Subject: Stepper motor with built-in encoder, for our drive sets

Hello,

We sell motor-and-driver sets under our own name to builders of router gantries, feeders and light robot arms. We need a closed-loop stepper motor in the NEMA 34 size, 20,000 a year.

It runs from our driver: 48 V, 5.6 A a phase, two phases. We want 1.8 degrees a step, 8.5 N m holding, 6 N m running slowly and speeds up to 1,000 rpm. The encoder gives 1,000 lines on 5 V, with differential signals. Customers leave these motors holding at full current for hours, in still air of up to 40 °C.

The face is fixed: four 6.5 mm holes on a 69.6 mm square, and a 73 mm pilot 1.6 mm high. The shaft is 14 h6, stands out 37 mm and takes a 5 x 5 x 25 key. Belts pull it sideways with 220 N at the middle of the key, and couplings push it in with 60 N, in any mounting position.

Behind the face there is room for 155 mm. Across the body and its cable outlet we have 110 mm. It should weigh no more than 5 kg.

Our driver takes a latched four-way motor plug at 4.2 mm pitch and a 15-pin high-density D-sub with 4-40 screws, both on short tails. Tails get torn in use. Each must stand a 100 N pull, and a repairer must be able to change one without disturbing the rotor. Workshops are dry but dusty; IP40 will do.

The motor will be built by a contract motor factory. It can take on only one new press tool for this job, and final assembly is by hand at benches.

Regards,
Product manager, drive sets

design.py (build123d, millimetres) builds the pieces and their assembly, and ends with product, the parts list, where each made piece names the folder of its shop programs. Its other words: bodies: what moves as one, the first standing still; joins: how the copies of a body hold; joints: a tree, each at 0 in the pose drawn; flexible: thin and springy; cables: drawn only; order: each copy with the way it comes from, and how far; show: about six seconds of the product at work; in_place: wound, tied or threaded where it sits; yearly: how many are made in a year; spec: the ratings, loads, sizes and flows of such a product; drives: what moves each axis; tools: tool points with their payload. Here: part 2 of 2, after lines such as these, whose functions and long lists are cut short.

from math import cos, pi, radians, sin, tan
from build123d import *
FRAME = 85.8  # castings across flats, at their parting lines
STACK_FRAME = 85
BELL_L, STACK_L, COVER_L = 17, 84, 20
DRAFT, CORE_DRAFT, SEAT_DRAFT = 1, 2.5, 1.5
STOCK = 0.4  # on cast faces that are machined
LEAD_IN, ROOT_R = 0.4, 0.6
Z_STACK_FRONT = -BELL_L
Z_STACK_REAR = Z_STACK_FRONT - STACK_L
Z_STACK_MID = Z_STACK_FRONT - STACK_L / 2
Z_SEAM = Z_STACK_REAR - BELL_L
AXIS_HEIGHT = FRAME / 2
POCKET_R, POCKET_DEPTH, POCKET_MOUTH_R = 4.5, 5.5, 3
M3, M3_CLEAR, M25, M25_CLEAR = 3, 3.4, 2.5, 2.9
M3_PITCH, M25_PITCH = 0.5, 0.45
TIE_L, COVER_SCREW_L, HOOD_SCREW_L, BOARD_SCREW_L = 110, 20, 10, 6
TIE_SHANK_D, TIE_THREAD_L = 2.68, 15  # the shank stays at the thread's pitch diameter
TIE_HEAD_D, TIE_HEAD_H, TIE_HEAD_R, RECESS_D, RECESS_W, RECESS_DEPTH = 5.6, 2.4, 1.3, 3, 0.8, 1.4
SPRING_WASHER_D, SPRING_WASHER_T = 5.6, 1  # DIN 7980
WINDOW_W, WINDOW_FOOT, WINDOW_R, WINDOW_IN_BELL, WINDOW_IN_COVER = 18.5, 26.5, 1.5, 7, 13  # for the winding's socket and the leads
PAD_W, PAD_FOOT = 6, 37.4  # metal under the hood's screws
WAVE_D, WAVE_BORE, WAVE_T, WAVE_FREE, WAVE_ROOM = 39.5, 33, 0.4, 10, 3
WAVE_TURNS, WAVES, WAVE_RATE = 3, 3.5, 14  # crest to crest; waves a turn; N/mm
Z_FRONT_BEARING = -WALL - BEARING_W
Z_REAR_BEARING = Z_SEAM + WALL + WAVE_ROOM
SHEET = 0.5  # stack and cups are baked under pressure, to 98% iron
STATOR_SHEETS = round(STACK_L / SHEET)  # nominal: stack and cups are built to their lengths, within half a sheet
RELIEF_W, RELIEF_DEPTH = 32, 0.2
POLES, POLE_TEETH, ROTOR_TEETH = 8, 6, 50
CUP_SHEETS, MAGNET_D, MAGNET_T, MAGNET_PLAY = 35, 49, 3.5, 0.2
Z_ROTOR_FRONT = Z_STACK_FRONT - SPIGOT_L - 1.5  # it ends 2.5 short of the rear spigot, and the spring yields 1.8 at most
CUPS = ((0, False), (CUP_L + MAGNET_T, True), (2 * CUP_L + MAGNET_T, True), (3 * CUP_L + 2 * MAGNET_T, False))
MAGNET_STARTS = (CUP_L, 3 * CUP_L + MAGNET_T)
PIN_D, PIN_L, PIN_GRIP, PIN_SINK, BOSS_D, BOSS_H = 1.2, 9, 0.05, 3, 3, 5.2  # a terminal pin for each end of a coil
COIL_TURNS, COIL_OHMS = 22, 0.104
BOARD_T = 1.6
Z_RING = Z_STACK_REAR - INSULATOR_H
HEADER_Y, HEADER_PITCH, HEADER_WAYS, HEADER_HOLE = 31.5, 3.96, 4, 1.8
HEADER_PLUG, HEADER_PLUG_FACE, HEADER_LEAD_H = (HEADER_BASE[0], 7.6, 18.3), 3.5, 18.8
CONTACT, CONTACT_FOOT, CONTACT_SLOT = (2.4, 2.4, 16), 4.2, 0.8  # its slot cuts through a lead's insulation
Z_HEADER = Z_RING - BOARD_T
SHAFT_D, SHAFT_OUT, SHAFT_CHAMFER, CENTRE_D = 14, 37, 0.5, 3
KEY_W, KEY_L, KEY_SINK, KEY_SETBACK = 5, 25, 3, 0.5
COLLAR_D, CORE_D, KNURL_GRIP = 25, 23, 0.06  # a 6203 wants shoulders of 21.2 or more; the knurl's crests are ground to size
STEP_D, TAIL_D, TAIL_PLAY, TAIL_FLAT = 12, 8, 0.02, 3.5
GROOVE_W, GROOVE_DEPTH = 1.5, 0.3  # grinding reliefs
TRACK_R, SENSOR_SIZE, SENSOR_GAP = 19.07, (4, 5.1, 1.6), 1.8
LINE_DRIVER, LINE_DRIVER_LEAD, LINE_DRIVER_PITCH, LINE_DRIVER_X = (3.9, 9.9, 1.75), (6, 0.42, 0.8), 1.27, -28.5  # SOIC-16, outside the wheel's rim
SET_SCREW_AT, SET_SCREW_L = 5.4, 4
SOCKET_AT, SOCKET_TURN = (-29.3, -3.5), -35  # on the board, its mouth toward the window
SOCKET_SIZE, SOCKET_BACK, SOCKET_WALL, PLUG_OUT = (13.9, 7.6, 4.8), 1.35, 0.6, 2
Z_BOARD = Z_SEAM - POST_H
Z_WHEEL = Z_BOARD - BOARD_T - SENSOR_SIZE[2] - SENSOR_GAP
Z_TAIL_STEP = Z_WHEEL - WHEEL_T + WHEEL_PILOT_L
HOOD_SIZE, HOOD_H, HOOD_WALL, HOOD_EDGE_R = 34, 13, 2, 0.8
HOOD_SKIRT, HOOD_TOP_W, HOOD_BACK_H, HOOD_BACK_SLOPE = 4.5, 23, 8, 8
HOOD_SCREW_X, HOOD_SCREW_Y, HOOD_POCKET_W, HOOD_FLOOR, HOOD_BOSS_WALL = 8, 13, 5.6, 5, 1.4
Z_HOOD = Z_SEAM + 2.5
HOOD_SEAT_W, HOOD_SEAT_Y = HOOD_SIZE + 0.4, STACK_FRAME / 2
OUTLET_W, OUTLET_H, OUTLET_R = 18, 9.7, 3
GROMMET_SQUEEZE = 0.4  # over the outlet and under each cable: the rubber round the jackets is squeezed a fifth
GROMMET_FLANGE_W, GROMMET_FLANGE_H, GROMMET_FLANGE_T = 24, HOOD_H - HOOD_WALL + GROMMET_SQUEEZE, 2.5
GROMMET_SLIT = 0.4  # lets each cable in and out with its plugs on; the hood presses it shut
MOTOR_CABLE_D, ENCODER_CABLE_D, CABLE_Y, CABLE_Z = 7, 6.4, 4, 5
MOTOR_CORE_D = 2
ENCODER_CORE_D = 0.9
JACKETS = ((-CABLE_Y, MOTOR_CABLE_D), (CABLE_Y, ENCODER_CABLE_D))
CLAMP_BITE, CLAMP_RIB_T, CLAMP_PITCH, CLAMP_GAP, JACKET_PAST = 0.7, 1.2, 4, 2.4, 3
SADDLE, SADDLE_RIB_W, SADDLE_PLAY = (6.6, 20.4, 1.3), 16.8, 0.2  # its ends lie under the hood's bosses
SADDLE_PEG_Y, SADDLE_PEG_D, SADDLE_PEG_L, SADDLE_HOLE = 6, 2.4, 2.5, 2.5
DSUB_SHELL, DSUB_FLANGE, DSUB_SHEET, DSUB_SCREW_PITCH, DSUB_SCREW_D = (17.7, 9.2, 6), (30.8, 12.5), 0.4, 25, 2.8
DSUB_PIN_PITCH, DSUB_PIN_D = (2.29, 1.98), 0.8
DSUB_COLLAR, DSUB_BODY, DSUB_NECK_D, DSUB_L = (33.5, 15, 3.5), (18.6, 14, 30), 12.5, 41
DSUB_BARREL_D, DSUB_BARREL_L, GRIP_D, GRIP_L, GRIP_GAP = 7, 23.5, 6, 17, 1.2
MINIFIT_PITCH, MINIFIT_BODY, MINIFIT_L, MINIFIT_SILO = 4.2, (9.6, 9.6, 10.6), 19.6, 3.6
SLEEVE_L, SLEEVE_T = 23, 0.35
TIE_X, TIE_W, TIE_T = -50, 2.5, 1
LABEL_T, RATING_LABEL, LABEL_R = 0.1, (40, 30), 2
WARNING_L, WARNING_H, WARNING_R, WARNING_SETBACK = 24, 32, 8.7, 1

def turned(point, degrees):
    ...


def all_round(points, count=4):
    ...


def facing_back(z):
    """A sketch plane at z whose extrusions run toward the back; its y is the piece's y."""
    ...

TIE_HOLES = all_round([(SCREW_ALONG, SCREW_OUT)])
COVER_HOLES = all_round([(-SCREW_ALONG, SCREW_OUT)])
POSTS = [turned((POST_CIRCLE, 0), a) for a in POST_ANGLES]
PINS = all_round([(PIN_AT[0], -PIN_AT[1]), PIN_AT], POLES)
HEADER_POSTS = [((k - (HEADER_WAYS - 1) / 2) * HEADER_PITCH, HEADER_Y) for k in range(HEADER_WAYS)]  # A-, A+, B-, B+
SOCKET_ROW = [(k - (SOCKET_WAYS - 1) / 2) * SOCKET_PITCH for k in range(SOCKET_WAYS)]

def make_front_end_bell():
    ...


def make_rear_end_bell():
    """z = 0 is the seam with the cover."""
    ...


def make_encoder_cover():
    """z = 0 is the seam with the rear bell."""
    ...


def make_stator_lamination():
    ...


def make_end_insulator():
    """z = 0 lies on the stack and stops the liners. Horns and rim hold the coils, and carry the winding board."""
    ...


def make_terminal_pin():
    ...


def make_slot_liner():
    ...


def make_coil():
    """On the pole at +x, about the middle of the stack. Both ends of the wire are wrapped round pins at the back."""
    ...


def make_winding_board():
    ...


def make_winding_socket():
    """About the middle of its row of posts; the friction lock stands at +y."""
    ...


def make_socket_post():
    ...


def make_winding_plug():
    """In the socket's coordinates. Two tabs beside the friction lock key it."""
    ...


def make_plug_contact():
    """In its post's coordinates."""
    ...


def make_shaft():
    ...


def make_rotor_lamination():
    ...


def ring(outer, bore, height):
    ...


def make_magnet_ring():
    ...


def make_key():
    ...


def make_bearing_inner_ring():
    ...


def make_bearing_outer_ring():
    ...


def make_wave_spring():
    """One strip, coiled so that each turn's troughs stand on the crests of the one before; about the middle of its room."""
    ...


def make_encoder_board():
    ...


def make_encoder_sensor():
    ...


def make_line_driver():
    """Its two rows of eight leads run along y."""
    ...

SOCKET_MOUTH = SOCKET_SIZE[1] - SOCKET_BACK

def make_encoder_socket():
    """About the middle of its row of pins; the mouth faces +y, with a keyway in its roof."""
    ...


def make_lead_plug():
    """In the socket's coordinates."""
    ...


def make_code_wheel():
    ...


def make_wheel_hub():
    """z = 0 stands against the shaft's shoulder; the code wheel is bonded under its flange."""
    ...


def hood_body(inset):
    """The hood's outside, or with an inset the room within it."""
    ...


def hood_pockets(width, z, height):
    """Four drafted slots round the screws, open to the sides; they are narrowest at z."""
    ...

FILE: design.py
def outlet_outline(grow):
    with BuildSketch() as sketch:
        Trapezoid(OUTLET_W + grow, OUTLET_H + grow, 90 - DRAFT, align=(Align.CENTER, Align.MIN))
        fillet(sketch.vertices().group_by(Axis.Y)[-1], OUTLET_R)
    return sketch.sketch


def clamp_ribs(root, tip, width):
    """Two ribs about x = 0, from the height root to the height tip, with a seat for each jacket."""
    side = 1 if tip > root else -1
    with BuildPart() as ribs:
        with BuildSketch(Plane.XY.offset(root) if side > 0 else facing_back(root)):
            with GridLocations(CLAMP_PITCH, 0, 2, 1):
                Rectangle(CLAMP_RIB_T + 2 * abs(tip - root) * tan(radians(DRAFT)), width)
        extrude(amount=abs(tip - root), taper=DRAFT)
        for y, d in JACKETS:
            with Locations((0, y, CABLE_Z + side * CLAMP_BITE)):
                Cylinder(d / 2, 2 * CLAMP_PITCH, rotation=(0, 90, 0), mode=Mode.SUBTRACT)
    return ribs.part


def make_cable_saddle():
    """z = 0 lies on the rear bell."""
    with BuildPart() as saddle:
        with BuildSketch():
            RectangleRounded(*SADDLE[:2], 1)
        extrude(amount=SADDLE[2], taper=DRAFT)
        add(clamp_ribs(SADDLE[2], CABLE_Z - CLAMP_GAP / 2, SADDLE_RIB_W))
        with GridLocations(0, 2 * SADDLE_PEG_Y, 1, 2):
            Cylinder(SADDLE_PEG_D / 2, SADDLE_PEG_L, align=(Align.CENTER, Align.CENTER, Align.MAX))
        chamfer(saddle.edges().group_by(Axis.Z)[0], LEAD_IN)
    return saddle.part


def hood_room():
    with BuildPart() as room:
        add(hood_body(HOOD_WALL))
        add(hood_pockets(HOOD_POCKET_W + 2 * HOOD_BOSS_WALL, 0, HOOD_H), mode=Mode.SUBTRACT)
        fillet([edge for edge in room.edges(Select.NEW) if edge.center().Z > 0.1], ROOT_R)
        with Locations((HOOD_SCREW_X, 0)):
            add(clamp_ribs(HOOD_H - HOOD_WALL / 2, CABLE_Z + CLAMP_GAP / 2, HOOD_TOP_W), mode=Mode.SUBTRACT)
            Box(SADDLE[0] + 2 * SADDLE_PLAY, SADDLE[1] + 2 * SADDLE_PLAY, SADDLE[2], align=(Align.CENTER, Align.CENTER, Align.MIN))
        with BuildSketch(Plane.YZ.offset(HOOD_SIZE / 2 - HOOD_WALL - 1)):
            add(outlet_outline(0))
        extrude(amount=HOOD_WALL + 2)
    return room.part


def make_cable_hood():
    with BuildPart() as hood:
        add(hood_body(0))
        add(hood_room(), mode=Mode.SUBTRACT)
        add(hood_pockets(HOOD_POCKET_W, HOOD_FLOOR, HOOD_H), mode=Mode.SUBTRACT)
        with GridLocations(2 * HOOD_SCREW_X, 2 * HOOD_SCREW_Y, 2, 2):
            Hole(M25_CLEAR / 2)
    return hood.part


def make_grommet():
    """z = 0 is the shoulder that bears on the inside of the hood's front wall; y is up. The neck reaches down into the stack's relief."""
    with BuildPart() as grommet:
        with BuildSketch():
            add(outlet_outline(GROMMET_SQUEEZE))
            Rectangle(OUTLET_W + GROMMET_SQUEEZE, RELIEF_DEPTH, align=(Align.CENTER, Align.MAX))
        extrude(amount=HOOD_WALL)
        with BuildSketch():
            side = [(GROMMET_FLANGE_W / 2, 0), (GROMMET_FLANGE_W / 2, GROMMET_FLANGE_H - 3.2), (GROMMET_FLANGE_W / 2 - 2.2, GROMMET_FLANGE_H)]
            Polygon(*side, *[(-x, y) for x, y in reversed(side)], align=None)
        extrude(amount=-GROMMET_FLANGE_T)
        for x, d in JACKETS:
            with Locations((x, CABLE_Z)):
                Hole((d - GROMMET_SQUEEZE) / 2)
        with BuildSketch():
            with GridLocations(2 * CABLE_Y, 0, 2, 1):
                Rectangle(GROMMET_SLIT, 2 * CABLE_Z)
        extrude(amount=GROMMET_FLANGE_T, both=True, mode=Mode.SUBTRACT)
    return grommet.part


# ---------------------------------------------------------------- plugs (z points out of the mating face)

def d_outline(inset):
    with BuildSketch() as sketch:
        Trapezoid(DSUB_SHELL[0] + 0.9 - 2.4 * inset, DSUB_SHELL[1] - 2 * inset, 80)
        fillet(sketch.vertices(), 2.6 - inset)
    return sketch.sketch


DSUB_PINS = [((k - 2 + shift) * DSUB_PIN_PITCH[0], row * DSUB_PIN_PITCH[1]) for row, shift in ((-1, 0.25), (0, -0.25), (1, 0.25)) for k in range(5)]


def make_encoder_plug_hood():
    with BuildPart() as hood:
        with BuildSketch():
            RectangleRounded(*DSUB_COLLAR[:2], 1)
        extrude(amount=-DSUB_COLLAR[2])
        with BuildSketch():
            RectangleRounded(*DSUB_BODY[:2], 3)
        extrude(amount=-DSUB_BODY[2])
        fillet(hood.edges().group_by(Axis.Z)[0], 2)
        with BuildSketch():
            SlotOverall(DSUB_SCREW_PITCH + DSUB_BARREL_D, DSUB_BARREL_D)
        extrude(amount=-DSUB_BARREL_L)
        with BuildSketch():
            Circle(DSUB_NECK_D / 2)
        extrude(amount=-DSUB_L)
        fillet(hood.edges().group_by(Axis.Z)[0], 0.8)
        for side in (-1, 1):
            with Locations((0, side * DSUB_BODY[1] / 2, -11.5)):
                Box(11.5, 0.6, 13, mode=Mode.SUBTRACT)
            with Locations(*[(0, side * DSUB_BODY[1] / 2, -20 - 2.2 * k) for k in range(4)]):
                Box(11.5, 1, 0.7, mode=Mode.SUBTRACT)
        with GridLocations(DSUB_SCREW_PITCH, 0, 2, 1):
            Hole(DSUB_SCREW_D / 2 + 0.1)
    return hood.part


def make_encoder_plug_shell():
    with BuildPart() as shell:
        with BuildSketch():
            RectangleRounded(*DSUB_FLANGE, 1)
            with GridLocations(DSUB_SCREW_PITCH, 0, 2, 1):
                Circle(DSUB_SCREW_D / 2 + 0.1, mode=Mode.SUBTRACT)
        extrude(amount=DSUB_SHEET)
        extrude(d_outline(0), amount=DSUB_SHELL[2] + DSUB_SHEET)
        extrude(d_outline(DSUB_SHEET), amount=DSUB_SHELL[2] + DSUB_SHEET, mode=Mode.SUBTRACT)
        with Locations(*[(4 * k, side * DSUB_SHELL[1] / 2, 3.2) for k in (-1, 0, 1) for side in (-1, 1)]):
            Box(1.4, 0.4, 2.2, mode=Mode.SUBTRACT)
    return shell.part


def make_encoder_plug_insert():
    with BuildPart() as insert:
        extrude(d_outline(DSUB_SHEET), amount=1)
        with Locations(*DSUB_PINS):
            Hole(DSUB_PIN_D / 2)
    return insert.part


def make_encoder_plug_pin():
    with BuildPart() as pin:
        Cylinder(DSUB_PIN_D / 2, DSUB_SHELL[2] - 0.5, align=(Align.CENTER, Align.CENTER, Align.MIN))
        chamfer(pin.edges().sort_by(Axis.Z)[-1], 0.2)
    return pin.part


def make_thumb_screw():
    """4-40 UNC."""
    with BuildPart() as screw:
        with Locations((0, 0, 3.5)):
            Cylinder(DSUB_SCREW_D / 2, 3.5 + DSUB_BARREL_L + GRIP_GAP, align=(Align.CENTER, Align.CENTER, Align.MAX))
        chamfer(screw.edges().sort_by(Axis.Z)[-1], 0.4)
    return screw.part


def make_thumb_grip():
    with BuildPart() as grip:
        with Locations((0, 0, -DSUB_BARREL_L - GRIP_GAP)):
            Cylinder(GRIP_D / 2, GRIP_L, align=(Align.CENTER, Align.CENTER, Align.MAX))
        fillet(grip.edges().sort_by(Axis.Z)[0], 1.2)
        with BuildSketch():
            with PolarLocations(GRIP_D / 2, 12, start_angle=10):
                Rectangle(0.5, 0.5, rotation=45)
        extrude(amount=-DSUB_L - 2, mode=Mode.SUBTRACT)
    return grip.part


def make_motor_plug():
    """z = 0 is the wire side; the latch is on +y. Two of the silos are bevelled as its key."""
    top = MINIFIT_BODY[1] / 2
    with BuildPart() as plug:
        Box(*MINIFIT_BODY, align=(Align.CENTER, Align.CENTER, Align.MIN))
        with BuildSketch() as silos:
            with GridLocations(MINIFIT_PITCH, MINIFIT_PITCH, 2, 2):
                Rectangle(MINIFIT_SILO, MINIFIT_SILO)
            for silo in [f for f in silos.faces() if f.center().X * f.center().Y > 0]:
                chamfer([silos.vertices().sort_by_distance(v)[0] for v in silo.vertices().group_by(Axis.Y)[0]], 0.8)
        extrude(amount=MINIFIT_L)
        with BuildSketch(Plane.YZ):
            Polygon((top, 7), (top + 1.6, 7), (top + 2, 2), (top + 3.5, 2), (top + 3.5, 3.5), (top + 3.1, 4.5), (top + 3.1, 14), (top + 2.2, 16.5),
                    (top + 0.6, 15), (top + 0.6, 13.8), (top + 1.8, 13.8), (top + 1.8, 9), (top, 9), align=None)
        extrude(amount=2, both=True)
        with Locations(*[(side * 3.4, top, 0) for side in (-1, 1)]):
            Box(1, 1.8, 9, align=(Align.CENTER, Align.MIN, Align.MIN))
        with Locations((0, -top, 0)):
            Box(MINIFIT_BODY[0], 0.8, 1.2, align=(Align.CENTER, Align.MAX, Align.MIN))
        with GridLocations(MINIFIT_PITCH, MINIFIT_PITCH, 2, 2):
            Box(3.2, 3.2, 3, align=(Align.CENTER, Align.CENTER, Align.MIN), mode=Mode.SUBTRACT)
            with Locations((0, 0, MINIFIT_L)):
                Box(2, 2, 8, align=(Align.CENTER, Align.CENTER, Align.MAX), mode=Mode.SUBTRACT)
    return plug.part


def make_sleeve():
    """z = 0 is the end of the cable's jacket; the sleeve necks down on the cores beyond it."""
    r, neck = MOTOR_CABLE_D / 2, 2.6
    with BuildPart() as sleeve:
        with BuildSketch(Plane.XZ):
            inside = [(r, 3 - SLEEVE_L), (r, 0), (neck, 2), (neck, 3)]
            Polygon(*[(x + SLEEVE_T, z) for x, z in inside], *reversed(inside), align=None)
        revolve(axis=Axis.Z)
    return sleeve.part


# ---------------------------------------------------------------- cables, in the product's frame

HOOD_TOP = AXIS_HEIGHT + HOOD_SEAT_Y
OUTLET_Z = HOOD_TOP + CABLE_Z
JACKET_START = Z_HOOD + HOOD_SCREW_X - CLAMP_PITCH / 2 - JACKET_PAST
OUTLET_X = Z_HOOD + HOOD_SIZE / 2
ENCODER_PLUG = Plane((-110, -59, 62.5), x_dir=(1, 0.04, -0.065), z_dir=Vector(1, 0.04, -0.065).cross(Vector(0, -0.73, 0.68)))
MOTOR_PLUG = Plane((-148.5, -8.5, 111), x_dir=(0.16, -0.62, 0.77), z_dir=Vector(0.16, -0.62, 0.77).cross(Vector(0.07, 0.78, 0.62)))
SLEEVE = Plane((-123, -7.5, 113), z_dir=(-1, 0, 0.11))
# Both cables lie as they are packed: out to the flange, round in one loop, and back through the tie
MOTOR_CABLE = [(JACKET_START, -CABLE_Y, OUTLET_Z), (OUTLET_X, -CABLE_Y, OUTLET_Z), (-82.5, -4, 92), (-66, -2.5, 95), (-51.5, 0, 98), (-38, 7, 101),
               (-26, 16, 101.5), (-15, 18, 101), (-5, 13.5, 98.5), (-0.5, 4, 95), (-2.5, -5, 92.5), (-9, -12, 91.5), (-20.5, -14.5, 92.5),
               (-35, -10.5, 95), (-49.5, -6.5, 100), (-64, -7.5, 104.5), (-82.5, -8, 108),
               tuple(SLEEVE.from_local_coords((0, 0, 3 - SLEEVE_L))), tuple(SLEEVE.origin)]
ENCODER_CABLE = [(JACKET_START, CABLE_Y, OUTLET_Z), (OUTLET_X, CABLE_Y, OUTLET_Z), (-82, 4, 95), (-63.5, 2.5, 101), (-49, 5.5, 104.5), (-37.5, 12, 107.5),
                 (-29.5, 20.5, 108), (-20, 27, 106), (-10, 27.5, 101.5), (-3.5, 22.5, 96), (-2, 13.5, 91), (-6, 4.5, 89.2), (-13.5, -1, 90.5), (-23, -2.5, 94),
                 (-33.5, -2, 98.5), (-43, -2.5, 103.5), (-53.5, -3.5, 108), (-66, -7, 113), (-81.5, -12, 114.5), (-95.5, -16, 111), (-104.5, -21.5, 103),
                 tuple(ENCODER_PLUG.from_local_coords((0, 0, -DSUB_L)))]
BUNDLE = [(0.6, 98.3), (-6.7, 100.3), (4.9, 104.3), (-2.9, 106.5)]  # y and z of the four runs in the tie


def make_cable_tie():
    """x and y are the product's y and z, about the first run of the bundle."""
    runs = [(y - BUNDLE[0][0], z - BUNDLE[0][1]) for y, z in (BUNDLE[0], BUNDLE[2], BUNDLE[3], BUNDLE[1])]
    hug = MOTOR_CABLE_D / 2
    with BuildSketch() as core:
        Polygon(*runs, align=None)
    with BuildPart() as tie:
        with BuildSketch():
            add(offset(core.sketch, hug + TIE_T, mode=Mode.PRIVATE))
            add(offset(core.sketch, hug, mode=Mode.PRIVATE), mode=Mode.SUBTRACT)
        extrude(amount=TIE_W / 2, both=True)
        with Locations(Location(runs[3], 235)):
            with Locations((hug + 2, 0)):
                Box(3.6, 4.4, 4.6)
            with Locations((hug + 4.5, 0)):
                Box(3, TIE_T, TIE_W)
    return tie.part


# ---------------------------------------------------------------- labels and screws

def make_rating_label():
    with BuildPart() as label:
        with BuildSketch():
            RectangleRounded(*RATING_LABEL, LABEL_R)
        extrude(amount=LABEL_T)
    return label.part


def warning_corners():
    """(x, y, radius): a round field and two triangles; x = 0 is the straight edge."""
    neck, corner = 70, WARNING_R / cos(radians(27.5))
    round_field = [(*turned((WARNING_R, 0), neck), 0), *((*turned((corner, 0), neck + 55 * k + 27.5), WARNING_R - 0.2) for k in (0, 1))]
    side = [(0, WARNING_H / 2 + 1.5, LABEL_R), *((x + WARNING_R - WARNING_L, y, r) for x, y, r in round_field)]
    return [*side, *((x, -y, r) for x, y, r in reversed(side))]


def make_warning_label():
    with BuildPart() as label:
        with BuildSketch() as sketch:
            Polygon(*[(x, y) for x, y, r in warning_corners()], align=None)
            for x, y, r in warning_corners():
                if r:
                    fillet(sketch.vertices().sort_by_distance((x, y))[0], r)
        extrude(amount=LABEL_T)
    return label.part


def pan_screw(d, length, head_d, head_h):
    """ISO 7045."""
    with BuildPart() as screw:
        Cylinder(head_d / 2, head_h, align=(Align.CENTER, Align.CENTER, Align.MIN))
        fillet(screw.edges().sort_by(Axis.Z)[-1], head_h * 0.55)
        Cylinder(d / 2, length, align=(Align.CENTER, Align.CENTER, Align.MAX))
        with Locations((0, 0, head_h)):
            for turn in (0, 90):
                Box(d, d / 4, head_h, rotation=(0, 0, turn), mode=Mode.SUBTRACT)
    return screw.part


RECESS = all_round([(RECESS_D / 2, -RECESS_W / 2), (RECESS_D / 2, RECESS_W / 2), (RECESS_W / 2, RECESS_W / 2)])


def make_tie_screw():
    """A pan-head M3, longer than any stock screw."""
    shank, thread = TIE_SHANK_D / 2, TIE_THREAD_L - TIE_L
    with BuildPart() as screw:
        with BuildSketch(Plane.XZ) as section:
            Polygon((0, TIE_HEAD_H), (0, -TIE_L), (M3 / 2, -TIE_L), (M3 / 2, thread), (shank, thread), (shank, 0), (TIE_HEAD_D / 2, 0), (TIE_HEAD_D / 2, TIE_HEAD_H), align=None)
            fillet(section.vertices().sort_by_distance((TIE_HEAD_D / 2, TIE_HEAD_H))[0], TIE_HEAD_R)
            fillet(section.vertices().sort_by_distance((shank, 0))[0], 0.2)
            chamfer(section.vertices().sort_by_distance((M3 / 2, -TIE_L))[0], LEAD_IN)
        revolve(axis=Axis.Z)
        with BuildSketch(Plane.XY.offset(TIE_HEAD_H)):
            Polygon(*RECESS, align=None)
        extrude(amount=-RECESS_DEPTH, mode=Mode.SUBTRACT)
    return screw.part


def make_hood_screw():
    return pan_screw(M25, HOOD_SCREW_L, 5, 2.1)


def make_board_screw():
    return pan_screw(M25, BOARD_SCREW_L, 5, 2.1)


def make_spring_washer():
    return ring(SPRING_WASHER_D, M3 + 0.1, SPRING_WASHER_T)


def make_cover_screw():
    """ISO 4762."""
    with BuildPart() as screw:
        Cylinder(2.75, M3, align=(Align.CENTER, Align.CENTER, Align.MIN))
        chamfer(screw.edges().sort_by(Axis.Z)[-1], 0.25)
        Cylinder(M3 / 2, COVER_SCREW_L, align=(Align.CENTER, Align.CENTER, Align.MAX))
        with BuildSketch(Plane.XY.offset(M3)):
            RegularPolygon(1.25, 6, major_radius=False)
        extrude(amount=-1.65, mode=Mode.SUBTRACT)
    return screw.part


def make_set_screw():
    """ISO 4026."""
    with BuildPart() as screw:
        Cylinder(M3 / 2, SET_SCREW_L, align=(Align.CENTER, Align.CENTER, Align.MAX))
        chamfer(screw.edges().sort_by(Axis.Z)[0], 0.35)
        with BuildSketch():
            RegularPolygon(0.75, 6, major_radius=False)
        extrude(amount=-1.2, mode=Mode.SUBTRACT)
    return screw.part


# ---------------------------------------------------------------- assembly

MOTOR = Plane((0, 0, AXIS_HEIGHT), x_dir=(0, 1, 0), z_dir=(1, 0, 0)).location


def at(z, x=0, y=0, turn=0):
    return MOTOR * Location((x, y, z), (0, 0, turn))


def backward(z, x=0, y=0):
    return MOTOR * Location((x, y, z), (0, 180, 0))


def rotor_sheet(front, turned_over):
    return backward(front) if turned_over else at(front - SHEET)


KEY_MIDDLE = (SHAFT_OUT - KEY_SETBACK - KEY_L / 2, 0, AXIS_HEIGHT)
HOOD = Location((Z_HOOD, 0, HOOD_TOP))
SOCKET = backward(Z_BOARD - BOARD_T) * Rotation(0, 0, SOCKET_TURN) * Location(SOCKET_AT)
HEADER = backward(Z_HEADER, y=HEADER_Y)

if __name__ == "__main__":
    stator_lamination, rotor_lamination = make_stator_lamination(), make_rotor_lamination()
    insulator, liner, coil, magnet = make_end_insulator(), make_slot_liner(), make_coil(), make_magnet_ring()
    terminal_pin, inner_ring, outer_ring = make_terminal_pin(), make_bearing_inner_ring(), make_bearing_outer_ring()
    tie_screw, spring_washer, cover_screw = make_tie_screw(), make_spring_washer(), make_cover_screw()
    hood_screw, board_screw = make_hood_screw(), make_board_screw()
    pin, thumb_screw, thumb_grip = make_encoder_plug_pin(), make_thumb_screw(), make_thumb_grip()
    post, contact = make_socket_post(), make_plug_contact()
    plug = ENCODER_PLUG.location
    assembly = Compound(children=[
        at(0) * make_front_end_bell(),  # Front end bell-1
        at(Z_SEAM) * make_rear_end_bell(),  # Rear end bell-1
        at(Z_SEAM) * make_encoder_cover(),  # Encoder cover-1
        *[at(Z_STACK_REAR + k * SHEET) * stator_lamination for k in range(STATOR_SHEETS)],  # Stator lamination
        at(Z_STACK_FRONT) * insulator,  # End insulator-1
        backward(Z_STACK_REAR) * insulator,  # End insulator-2
        *[at(Z_STACK_MID, turn=(k + 0.5) * 360 / POLES) * liner for k in range(POLES)],  # Slot liner
        *[at(Z_STACK_MID, turn=k * 360 / POLES) * coil for k in range(POLES)],  # Coil
        *[backward(Z_STACK_REAR - BOSS_H + PIN_SINK, x, y) * terminal_pin for x, y in PINS],  # Terminal pin
        backward(Z_RING) * make_winding_board(),  # Winding board-1
        HEADER * make_winding_socket(),  # Winding socket-1
        *[backward(Z_HEADER, x, y) * post for x, y in HEADER_POSTS],  # Socket post
        HEADER * make_winding_plug(),  # Winding plug-1
        *[backward(Z_HEADER, x, y) * contact for x, y in HEADER_POSTS],  # Plug contact
        at(0) * make_shaft(),  # Shaft-1
        *[rotor_sheet(Z_ROTOR_FRONT - start - k * SHEET, over) * rotor_lamination for start, over in CUPS for k in range(CUP_SHEETS)],  # Rotor lamination
        *[backward(Z_ROTOR_FRONT - start) * magnet for start in MAGNET_STARTS],  # Magnet ring
        *[at(z) * inner_ring for z in (Z_FRONT_BEARING, Z_REAR_BEARING)],  # Bearing inner ring
        *[at(z) * outer_ring for z in (Z_FRONT_BEARING, Z_REAR_BEARING)],  # Bearing outer ring
        at(Z_REAR_BEARING - WAVE_ROOM / 2) * make_wave_spring(),  # Wave spring-1
        Location(KEY_MIDDLE) * Location((0, 0, SHAFT_D / 2 - KEY_SINK)) * make_key(),  # Key-1
        *[at(-POCKET_DEPTH, x, y) * spring_washer for x, y in TIE_HOLES],  # Spring washer
        *[at(SPRING_WASHER_T - POCKET_DEPTH, x, y) * tie_screw for x, y in TIE_HOLES],  # Tie screw
        *[backward(Z_SEAM - COVER_L + POCKET_DEPTH, x, y) * cover_screw for x, y in COVER_HOLES],  # Cover screw
        backward(Z_BOARD) * make_encoder_board(),  # Encoder board-1
        backward(Z_BOARD - BOARD_T, y=-TRACK_R) * make_encoder_sensor(),  # Encoder sensor-1
        backward(Z_BOARD - BOARD_T, x=LINE_DRIVER_X) * make_line_driver(),  # Line driver-1
        SOCKET * make_encoder_socket(),  # Encoder socket-1
        SOCKET * make_lead_plug(),  # Lead plug-1
        *[backward(Z_BOARD - BOARD_T, x, y) * board_screw for x, y in POSTS],  # Board screw
        backward(Z_TAIL_STEP) * make_wheel_hub(),  # Wheel hub-1
        backward(Z_WHEEL) * make_code_wheel(),  # Code wheel-1
        Location((Z_TAIL_STEP - SET_SCREW_AT, 0, AXIS_HEIGHT + TAIL_FLAT + SET_SCREW_L)) * make_set_screw(),  # Set screw-1
        HOOD * make_cable_hood(),  # Cable hood-1
        HOOD * Location((HOOD_SCREW_X, 0)) * make_cable_saddle(),  # Cable saddle-1
        at(OUTLET_X - HOOD_WALL - 0.2, y=HOOD_SEAT_Y) * make_grommet(),  # Grommet-1
        *[HOOD * Location((a * HOOD_SCREW_X, b * HOOD_SCREW_Y, HOOD_FLOOR)) * hood_screw for a in (-1, 1) for b in (-1, 1)],  # Hood screw
        plug * make_encoder_plug_hood(),  # Encoder plug hood-1
        plug * make_encoder_plug_shell(),  # Encoder plug shell-1
        plug * make_encoder_plug_insert(),  # Encoder plug insert-1
        *[plug * Location(p) * pin for p in DSUB_PINS],  # Encoder plug pin
        *[plug * Location((side * DSUB_SCREW_PITCH / 2, 0)) * thumb_screw for side in (-1, 1)],  # Thumb screw
        *[plug * Location((side * DSUB_SCREW_PITCH / 2, 0)) * thumb_grip for side in (-1, 1)],  # Thumb grip
        MOTOR_PLUG.location * make_motor_plug(),  # Motor plug-1
        SLEEVE.location * make_sleeve(),  # Sleeve-1
        Plane((TIE_X, *BUNDLE[0]), x_dir=(0, 1, 0), z_dir=(1, 0, 0)).location * make_cable_tie(),  # Cable tie-1
        Location((Z_STACK_MID, RELIEF_DEPTH - STACK_FRAME / 2, AXIS_HEIGHT), (90, 0, 0)) * make_rating_label(),  # Rating label-1
        Location((STOCK, -FRAME / 2, AXIS_HEIGHT), (0, 0, -DRAFT)) * Location((-STOCK - WARNING_SETBACK, 0, 0), (90, 0, 0)) * make_warning_label(),  # Warning label-1
    ])


# ---------------------------------------------------------------- product

def copies(name, count, first=1):
    return [f"{name}-{k}" for k in range(first, first + count)]


def run(points, start, end):
    """A cable's way through points, heading at each from the one before it to the one after."""
    points = [Vector(p) for p in points]
    between = [(b - a).normalized() / (b - a).length + (c - b).normalized() / (c - b).length for a, b, c in zip(points, points[1:], points[2:])]
    return [["frame", list(p), list(Vector(way).normalized())] for p, way in zip(points, [start, *between, end])]


def stop(point, way):
    return ["frame", list(Vector(point)), list(Vector(way).normalized())]


FRONT, BACK, UP, SIDE = [1, 0, 0], [-1, 0, 0], [0, 0, 1], [0, -1, 0]
MOTOR_CORES = (("blue", (1, -1)), ("red", (-1, 1)), ("yellow", (-1, -1)), ("green", (1, 1)))  # colour and cavity of A-, A+, B-, B+


def bend(start, leaving, end, arriving, first=0):
    """Stops along one smooth bend; the longer leaving or arriving is, the further the lead keeps that way."""
    way = Bezier(start, Vector(start) + leaving, Vector(end) - arriving, end)
    return [stop(way @ (k / 4), way % (k / 4)) for k in range(first, 5)]


def motor_lead(k):
    """From its contact in the winding plug up through the window, and forward into the cable's jacket; the B pair passes over the A pair."""
    start = (Z_HEADER - HEADER_LEAD_H, HEADER_POSTS[k][0], AXIS_HEIGHT + HEADER_Y + HEADER_PLUG_FACE)
    end = (JACKET_START, -CABLE_Y + (k % 2 - 0.5) * MOTOR_CORE_D, OUTLET_Z + (k // 2 - 0.5) * MOTOR_CORE_D)
    rise, reach = ((8, 10), (8, 10), (13, 8), (10, 8))[k]
    return [stop(Vector(start) - Vector(UP) * (HEADER_PLUG_FACE - CONTACT[1] / 2), UP), *bend(start, Vector(UP) * rise, end, Vector(FRONT) * reach)]


def motor_tail(cavity):
    """From the end of the jacket, with a quarter twist, to its contact in the plug."""
    across = lambda x, y: MOTOR_PLUG.x_dir * x + MOTOR_PLUG.y_dir * y
    lie = SLEEVE.origin + across(*turned(cavity, 90)) * MOTOR_CORE_D / 2
    contact = MOTOR_PLUG.origin + across(*cavity) * MINIFIT_PITCH / 2
    return [stop(lie, SLEEVE.z_dir), stop(lie + SLEEVE.z_dir * 3, SLEEVE.z_dir), stop(contact, MOTOR_PLUG.z_dir), stop(contact + MOTOR_PLUG.z_dir * 3, MOTOR_PLUG.z_dir)]


def encoder_lead(k):
    """From the lead plug round the winding plug's corner, up through the window, and forward into the cable's jacket."""
    socket, pitch = Plane(SOCKET), 1.1 * ENCODER_CORE_D
    side, layer = (0.5 - k // 3) * pitch, (k % 3 - 1) * pitch
    start = socket.from_local_coords((SOCKET_ROW[k], SOCKET_MOUTH + PLUG_OUT, SOCKET_SIZE[2] / 2))
    slant = Vector(0, -0.6, 0.8)
    corner = Vector(start.X + layer, WINDOW_W / 2, AXIS_HEIGHT + PAD_FOOT - 1.5) + slant.cross(Vector(FRONT)) * side
    end = (JACKET_START, CABLE_Y + side, OUTLET_Z - layer)
    return [*bend(start, socket.y_dir * 5, corner, slant * 8), *bend(corner, slant * (8 - layer / 2), end, Vector(FRONT) * (8 - layer / 2), first=1)]


STATOR = copies("Stator lamination", STATOR_SHEETS)
ROTOR = copies("Rotor lamination", 4 * CUP_SHEETS)
CUP = [ROTOR[k * CUP_SHEETS:(k + 1) * CUP_SHEETS] for k in range(4)]
TERMINALS = copies("Terminal pin", 2 * POLES)
SOCKET_POSTS, PLUG_CONTACTS = copies("Socket post", HEADER_WAYS), copies("Plug contact", HEADER_WAYS)
ENCODER_PLUG_PARTS = ["Encoder plug hood-1", "Encoder plug shell-1", "Encoder plug insert-1", *copies("Encoder plug pin", 15), *copies("Thumb screw", 2), *copies("Thumb grip", 2)]
DSUB = "moulded D-sub HD15 male plug with 4-40 thumb screws, 3 A"
MTA_HEADER, MTA_PLUG = "MTA-156 straight header with friction lock, 4 ways, 7 A rms", "MTA-156 keyed IDC plug for 0.75 mm2, 4 ways, 7 A rms"

BEARING = {"bought": "ball bearing 6203-ZZ C3, 17 x 40 x 12", "material": "bearing steel 100Cr6", "finish": "steel"}
CASTING = {"material": "aluminium A380", "finish": "#1d1e21 paint"}  # the mounting face and the fits are masked and stay bright; one finish

product = {
    "name": "Closed-loop NEMA 34 stepper motor",
    "yearly": 20000,
    "pieces": {
        "Front end bell": {"folder": "front_end_bell", **CASTING},
        "Rear end bell": {"folder": "rear_end_bell", **CASTING},
        "Encoder cover": {"folder": "encoder_cover", **CASTING},
        "Stator lamination": {"folder": "stator_lamination", "material": "electrical steel M400-50A", "finish": "#1d1e21 paint"},  # only the bonded stack's outside is painted
        "Rotor lamination": {"folder": "rotor_lamination", "material": "electrical steel M400-50A", "finish": "steel"},
        "End insulator": {"folder": "end_insulator", "material": "PA6-GF30 V0", "finish": "#e8e4d4 plastic"},
        "Slot liner": {"folder": "slot_liner", "material": "PET", "finish": "white plastic"},
        "Winding board": {"folder": "winding_board", "material": "FR4", "finish": "green plastic"},
        "Shaft": {"folder": "shaft", "material": "stainless steel 303", "finish": "stainless steel"},
        "Encoder board": {"folder": "encoder_board", "material": "FR4", "finish": "green plastic"},
        "Wheel hub": {"folder": "wheel_hub", "material": "aluminium 6061-T6", "finish": "aluminium"},
        "Tie screw": {"folder": "tie_screw", "material": "cold-heading steel C10C", "finish": "zinc steel",
                      "threads": [{"male": True, "d": M3, "pitch": M3_PITCH, "from": [0, 0, TIE_THREAD_L - TIE_L], "to": [0, 0, -TIE_L]}]},
        "Cable hood": {"folder": "cable_hood", "material": "PA6-GF30", "finish": "#22252a plastic"},
        "Cable saddle": {"folder": "cable_saddle", "material": "PA6-GF30", "finish": "#22252a plastic"},
        "Grommet": {"folder": "grommet", "material": "rubber NBR", "finish": "black rubber"},
        "Rating label": {"folder": "rating_label", "material": "PET", "finish": "#dfe3e8 plastic"},
        "Warning label": {"folder": "warning_label", "material": "PET", "finish": "#e6d21e plastic"},
        "Coil": {"bought": f"enamelled copper winding wire 1.0 mm grade 2, {COIL_TURNS} turns, 5.6 A", "material": "copper", "finish": "copper", "grams": 33},
        "Terminal pin": {"bought": f"tinned brass bobbin pin {PIN_D} x {PIN_L}, knurled, 8 A", "material": "brass C260", "finish": "tin", "grams": 0.08},
        "Winding socket": {"bought": MTA_HEADER, "material": "PBT-GF30", "finish": "white plastic", "grams": 0.7},
        "Socket post": {"bought": MTA_HEADER, "material": "brass C260", "finish": "tin", "grams": 0.15},
        "Winding plug": {"bought": MTA_PLUG, "material": "PA6", "finish": "orange plastic", "grams": 1.2},
        "Plug contact": {"bought": MTA_PLUG, "material": "brass C260", "finish": "tin", "grams": 0.25},
        "Magnet ring": {"bought": f"NdFeB N38SH ring magnet {MAGNET_D} x {CORE_D + MAGNET_PLAY} x {MAGNET_T}, axial", "material": "steel", "finish": "nickel", "grams": 38},
        "Bearing inner ring": {**BEARING, "grams": 20},
        "Bearing outer ring": {**BEARING, "grams": 45},
        "Wave spring": {"bought": f"crest-to-crest wave spring for a 40 mm bore, {WAVE_D} x {WAVE_BORE} x {WAVE_T}, {WAVE_TURNS} turns, free height {WAVE_FREE}, {WAVE_RATE} N/mm",
                        "material": "spring steel", "finish": "blackened steel", "grams": 3.4, "flexible": True},
        "Key": {"bought": "parallel key DIN 6885 A 5 x 5 x 25", "material": "steel C45", "finish": "steel", "grams": 4.7},
        "Spring washer": {"bought": "spring lock washer DIN 7980 M3", "material": "spring steel", "finish": "zinc steel", "grams": 0.1},
        # The next four have a dry thread-locking patch, for which their names have no word
        "Cover screw": {"bought": f"ISO4762 M3x{COVER_SCREW_L}", "finish": "stainless steel"},
        "Hood screw": {"bought": f"ISO7045 M2.5x{HOOD_SCREW_L}", "finish": "stainless steel"},
        "Board screw": {"bought": f"ISO7045 M2.5x{BOARD_SCREW_L}"},
        "Set screw": {"bought": f"ISO4026 M3x{SET_SCREW_L}"},
        "Code wheel": {"bought": "reflective code wheel, 1000 lines, 42 x 12 x 0.3", "material": "stainless steel 304", "finish": "chrome", "grams": 3},
        "Encoder sensor": {"bought": "reflective optical encoder sensor AEDR-8300, 212 LPI, 5 V 20 mA", "material": "PC", "finish": "#5a2a20 plastic", "grams": 0.1},
        "Line driver": {"bought": "quad differential line driver AM26C31Q, SOIC-16, 125 C, 5 V, 20 mA a line", "material": "FR4", "finish": "black plastic", "grams": 0.15},
        "Encoder socket": {"bought": "JST S6B-PH-K socket, 6 ways, 2 A", "material": "PA6", "finish": "white plastic", "grams": 0.4},
        "Lead plug": {"bought": "JST PHR-6 plug with crimp contacts, 2 A", "material": "PA6", "finish": "white plastic", "grams": 0.4},
        "Encoder plug hood": {"bought": DSUB, "material": "PVC", "finish": "#232a33 plastic", "grams": 14},
        "Encoder plug shell": {"bought": DSUB, "material": "steel DC01", "finish": "nickel", "grams": 2},
        "Encoder plug insert": {"bought": DSUB, "material": "PBT-GF30", "finish": "#1b4f8f plastic", "grams": 0.2},
        "Encoder plug pin": {"bought": DSUB, "material": "brass C260", "finish": "brass", "grams": 0.03},
        "Thumb screw": {"bought": DSUB, "material": "steel", "finish": "nickel", "grams": 1.4},
        "Thumb grip": {"bought": DSUB, "material": "PVC", "finish": "#232a33 plastic", "grams": 0.6},
        "Motor plug": {"bought": "Mini-Fit Jr 5557 plug, 4 ways with crimp contacts, 9 A", "material": "PA6", "finish": "#1f2226 plastic", "grams": 2.5},
        "Sleeve": {"bought": "polyolefin heat-shrink sleeve 9/4.5 x 23", "material": "LDPE", "finish": "#23262b plastic", "grams": 0.3, "flexible": True},
        "Cable tie": {"bought": "nylon cable tie 2.5 x 100, trimmed", "material": "PA6", "finish": "black plastic", "grams": 0.3, "flexible": True},
    },
    "bodies": {
        "frame": ["Front end bell-1"],
        "rotor": ["Shaft-1", *ROTOR, *copies("Magnet ring", 2), *copies("Bearing inner ring", 2), "Key-1", "Wheel hub-1", "Code wheel-1", "Set screw-1"],
    },
    "joins": [
        *[[a, b, "glue"] for pack in (STATOR, *CUP) for a, b in zip(pack, pack[1:])],  # the strip's bonding varnish, baked
        ["End insulator-1", STATOR[-1], "glue"], ["End insulator-2", STATOR[0], "glue"],  # the winding's dip varnish
        *[[liner, STATOR[STATOR_SHEETS // 2], "glue"] for liner in copies("Slot liner", POLES)],  # the same varnish
        *[[coil, "End insulator-2", "tie"] for coil in copies("Coil", POLES)],  # wound round the pole and both insulators
        *[[pin, "End insulator-2", "press"] for pin in TERMINALS],
        *[[pin, f"Coil-{k // 2 + 1}", "solder"] for k, pin in enumerate(TERMINALS)],
        *[[part, "Winding board-1", "solder"] for part in (*TERMINALS, *SOCKET_POSTS)],
        *[[contact, post, "press"] for contact, post in zip(PLUG_CONTACTS, SOCKET_POSTS)],  # sprung contacts, pulled off by hand
        *[[sheet, "Shaft-1", "press"] for sheet in ROTOR[round(GROOVE_W / SHEET):]],  # on the knurl; the first sheets stand over its relief
        ["Magnet ring-1", CUP[0][-1], "glue"], ["Magnet ring-2", CUP[2][-1], "glue"],
        # The outer rings slip in their seats: the loose wave spring pushes the rear one, and through the shaft the front one on its floor
        *[[inner, "Shaft-1", "press"] for inner in copies("Bearing inner ring", 2)],
        ["Key-1", "Shaft-1", "press"],  # tight between the keyway's two flanks, not all round
        ["Code wheel-1", "Wheel hub-1", "glue"],
        ["Encoder sensor-1", "Encoder board-1", "solder"], ["Line driver-1", "Encoder board-1", "solder"], ["Encoder socket-1", "Encoder board-1", "solder"],
        ["Lead plug-1", "Encoder socket-1", "press"],  # held by its contacts and friction lock, and pulled by hand
        ["Rating label-1", STATOR[STATOR_SHEETS // 2], "glue"], ["Warning label-1", "Front end bell-1", "glue"],
    ],
    "joints": [{"name": "shaft", "type": "hinge", "on": "frame", "moves": "rotor", "at": [0, 0, AXIS_HEIGHT], "axis": FRONT}],
    # Direct drive: 8.5 N m holding at 5.6 A and 6 N m running slowly; on 48 V it falls to about 1.7 N m at the rated 1000 rpm.
    "drives": [{"joint": "shaft", "by": [STATOR[STATOR_SHEETS // 2], CUP[1][-1]], "rated": 6, "peak": 8.5, "speed": 6000, "brake": False}],
    "tools": [{"on": "Shaft-1", "at": KEY_MIDDLE, "payload_kg": 22}],
    # Rails, both from the HBS860H driver in its cabinet, which also takes the stop button:
    #   motor: 48 V chopped to 5.6 A a phase. Bridge A (red, blue) and bridge B (yellow, green) - motor plug - motor cable, 4 x 0.75 mm2 -
    #     winding plug and socket - winding board - coils 3, 1, 7, 5 (A) and 2, 8, 6, 4 (B) in series; 1, 5, 8 and 4 are wound the other way
    #   encoder: 5 V, 0.15 A. D-sub plug - screened cable, 6 x 0.14 mm2 - lead plug - encoder board; the sensor's two channels
    #     go back through the line driver as A+, A-, B+, B- to the driver's encoder input.
    #     D-sub pins: 1 A+, 2 5 V, 3 ground, 11 B+, 12 B-, 13 A-; the screen lies on the shell
    # The two cables' loop is bent to two diameters' radius for packing; the leads inside keep three
    "cables": [
        {"d": MOTOR_CABLE_D, "finish": "#23262b rubber", "through": run(MOTOR_CABLE, FRONT, SLEEVE.z_dir)},
        {"d": ENCODER_CABLE_D, "finish": "#1c222a rubber", "through": run(ENCODER_CABLE, FRONT, ENCODER_PLUG.z_dir)},
        *[{"d": MOTOR_CORE_D, "finish": f"{colour} plastic", "through": motor_lead(k)} for k, (colour, cavity) in enumerate(MOTOR_CORES)],
        *[{"d": MOTOR_CORE_D, "finish": f"{colour} plastic", "through": motor_tail(cavity)} for colour, cavity in MOTOR_CORES],
        *[{"d": ENCODER_CORE_D, "finish": f"{colour} plastic", "through": encoder_lead(k)} for k, colour in enumerate(("black", "blue", "green", "yellow", "white", "red"))],
    ],
    "order": [
        {"group": "rear insulator", "steps": [
            {"put": ["End insulator-2"]},
            {"put": TERMINALS, "from": BACK, "travel": 10}]},
        {"group": "winding board", "steps": [
            {"put": ["Winding board-1"]},
            {"put": ["Winding socket-1", *SOCKET_POSTS], "from": BACK, "travel": 10}]},
        {"group": "stator", "steps": [
            {"put": [STATOR[0]]},
            *[{"put": [sheet], "from": FRONT, "travel": 2} for sheet in STATOR[1:]],
            {"put": copies("Slot liner", POLES), "from": FRONT, "travel": 100},
            {"put": ["End insulator-1"], "from": FRONT, "travel": 10},
            {"put": ["@rear insulator"], "from": BACK, "travel": 10},
            {"put": copies("Coil", POLES), "in_place": "wound"},
            {"put": ["@winding board"], "from": BACK, "travel": 10}]},
        *[{"group": f"cup {k}", "steps": [
            {"put": [cup[0]]},
            *[{"put": [sheet], "from": BACK, "travel": 2} for sheet in cup[1:]]]} for k, cup in enumerate(CUP, 1)],
        {"group": "rotor", "steps": [
            {"put": ["Shaft-1"]},
            *[{"put": [part], "from": BACK, "travel": 120} for part in ("@cup 1", "Magnet ring-1", "@cup 2", "@cup 3", "Magnet ring-2", "@cup 4")],
            {"put": ["Bearing inner ring-1", "Bearing outer ring-1"], "from": FRONT, "travel": 60},
            {"put": ["Bearing inner ring-2", "Bearing outer ring-2"], "from": BACK, "travel": 40}]},
        {"group": "encoder board", "steps": [
            {"put": ["Encoder board-1"]},
            {"put": ["Encoder sensor-1", "Line driver-1", "Encoder socket-1"], "from": BACK, "travel": 10}]},
        {"group": "code wheel", "steps": [
            {"put": ["Wheel hub-1"]},
            {"put": ["Code wheel-1"], "from": FRONT, "travel": 5}]},
        *[{"group": f"tie screw {k}", "steps": [
            {"put": [f"Tie screw-{k}"]},
            {"put": [f"Spring washer-{k}"], "from": BACK, "travel": 115}]} for k in range(1, 5)],
        # The motor is built standing on its rear bell, and magnetised once the ties are tight; listed lying
        {"put": ["Rear end bell-1"]},
        {"put": ["Wave spring-1"], "from": FRONT, "travel": 25},
        {"put": ["@stator"], "from": FRONT, "travel": 20},
        {"put": ["@rotor"], "from": FRONT, "travel": 135},
        {"put": ["Front end bell-1"], "from": FRONT, "travel": 60},  # held down on the spring while the ties are started
        *[{"put": [f"@tie screw {k}"], "from": FRONT, "travel": 115} for k in range(1, 5)],
        {"put": ["@encoder board"], "from": BACK, "travel": 20},
        {"put": copies("Board screw", 3), "from": BACK, "travel": 15},
        {"put": ["Lead plug-1"], "from": list(Plane(SOCKET).y_dir), "travel": 8},
        {"put": ["Winding plug-1", *PLUG_CONTACTS], "from": BACK, "travel": 20},
        {"put": ["@code wheel"], "from": BACK, "travel": 15},
        {"put": ["Set screw-1"], "from": UP, "travel": 10},
        {"put": ["Encoder cover-1"], "from": BACK, "travel": 25},
        {"put": copies("Cover screw", 4), "from": BACK, "travel": 30},
        {"put": ["Cable saddle-1"], "from": UP, "travel": 10},
        {"put": ["Grommet-1"], "from": UP, "travel": 15},
        {"put": ["Cable hood-1"], "from": UP, "travel": 15},
        {"put": copies("Hood screw", 4), "from": UP, "travel": 20},
        {"put": ["Key-1"], "from": UP, "travel": 10},
        {"put": ["Rating label-1", "Warning label-1"], "from": SIDE, "travel": 10},
        # Both cables come as tested harnesses with a plug at each end; sleeve and outer plugs are only laid in their places
        {"put": ["Sleeve-1"], "from": list(SLEEVE.z_dir), "travel": 25},
        {"put": ["Motor plug-1"], "from": list(MOTOR_PLUG.z_dir), "travel": 10},
        {"put": ENCODER_PLUG_PARTS, "from": list(ENCODER_PLUG.y_dir), "travel": 30},
        {"put": ["Cable tie-1"], "in_place": "tied"},
    ],
    "show": [*[{"move": {"shaft": 90 * k}, "seconds": 0.7} for k in range(1, 5)], {"move": {"shaft": -360}, "seconds": 2.2, "steady": True}, {"move": {"shaft": 0}, "seconds": 1}],
    "spec": {
        "grams": 4200,
        "volts": 48,
        "mates": [["Front end bell-1", "NEMA 34"]],
        "loads": [{"joint": "shaft", "newton_metres": 8.5}, {"on": "Shaft-1", "newtons": 220, "way": [0, 0, -1], "at": KEY_MIDDLE},
                  {"on": "Shaft-1", "newtons": 60, "way": BACK, "at": [SHAFT_OUT, 0, AXIS_HEIGHT]}],
    },
}
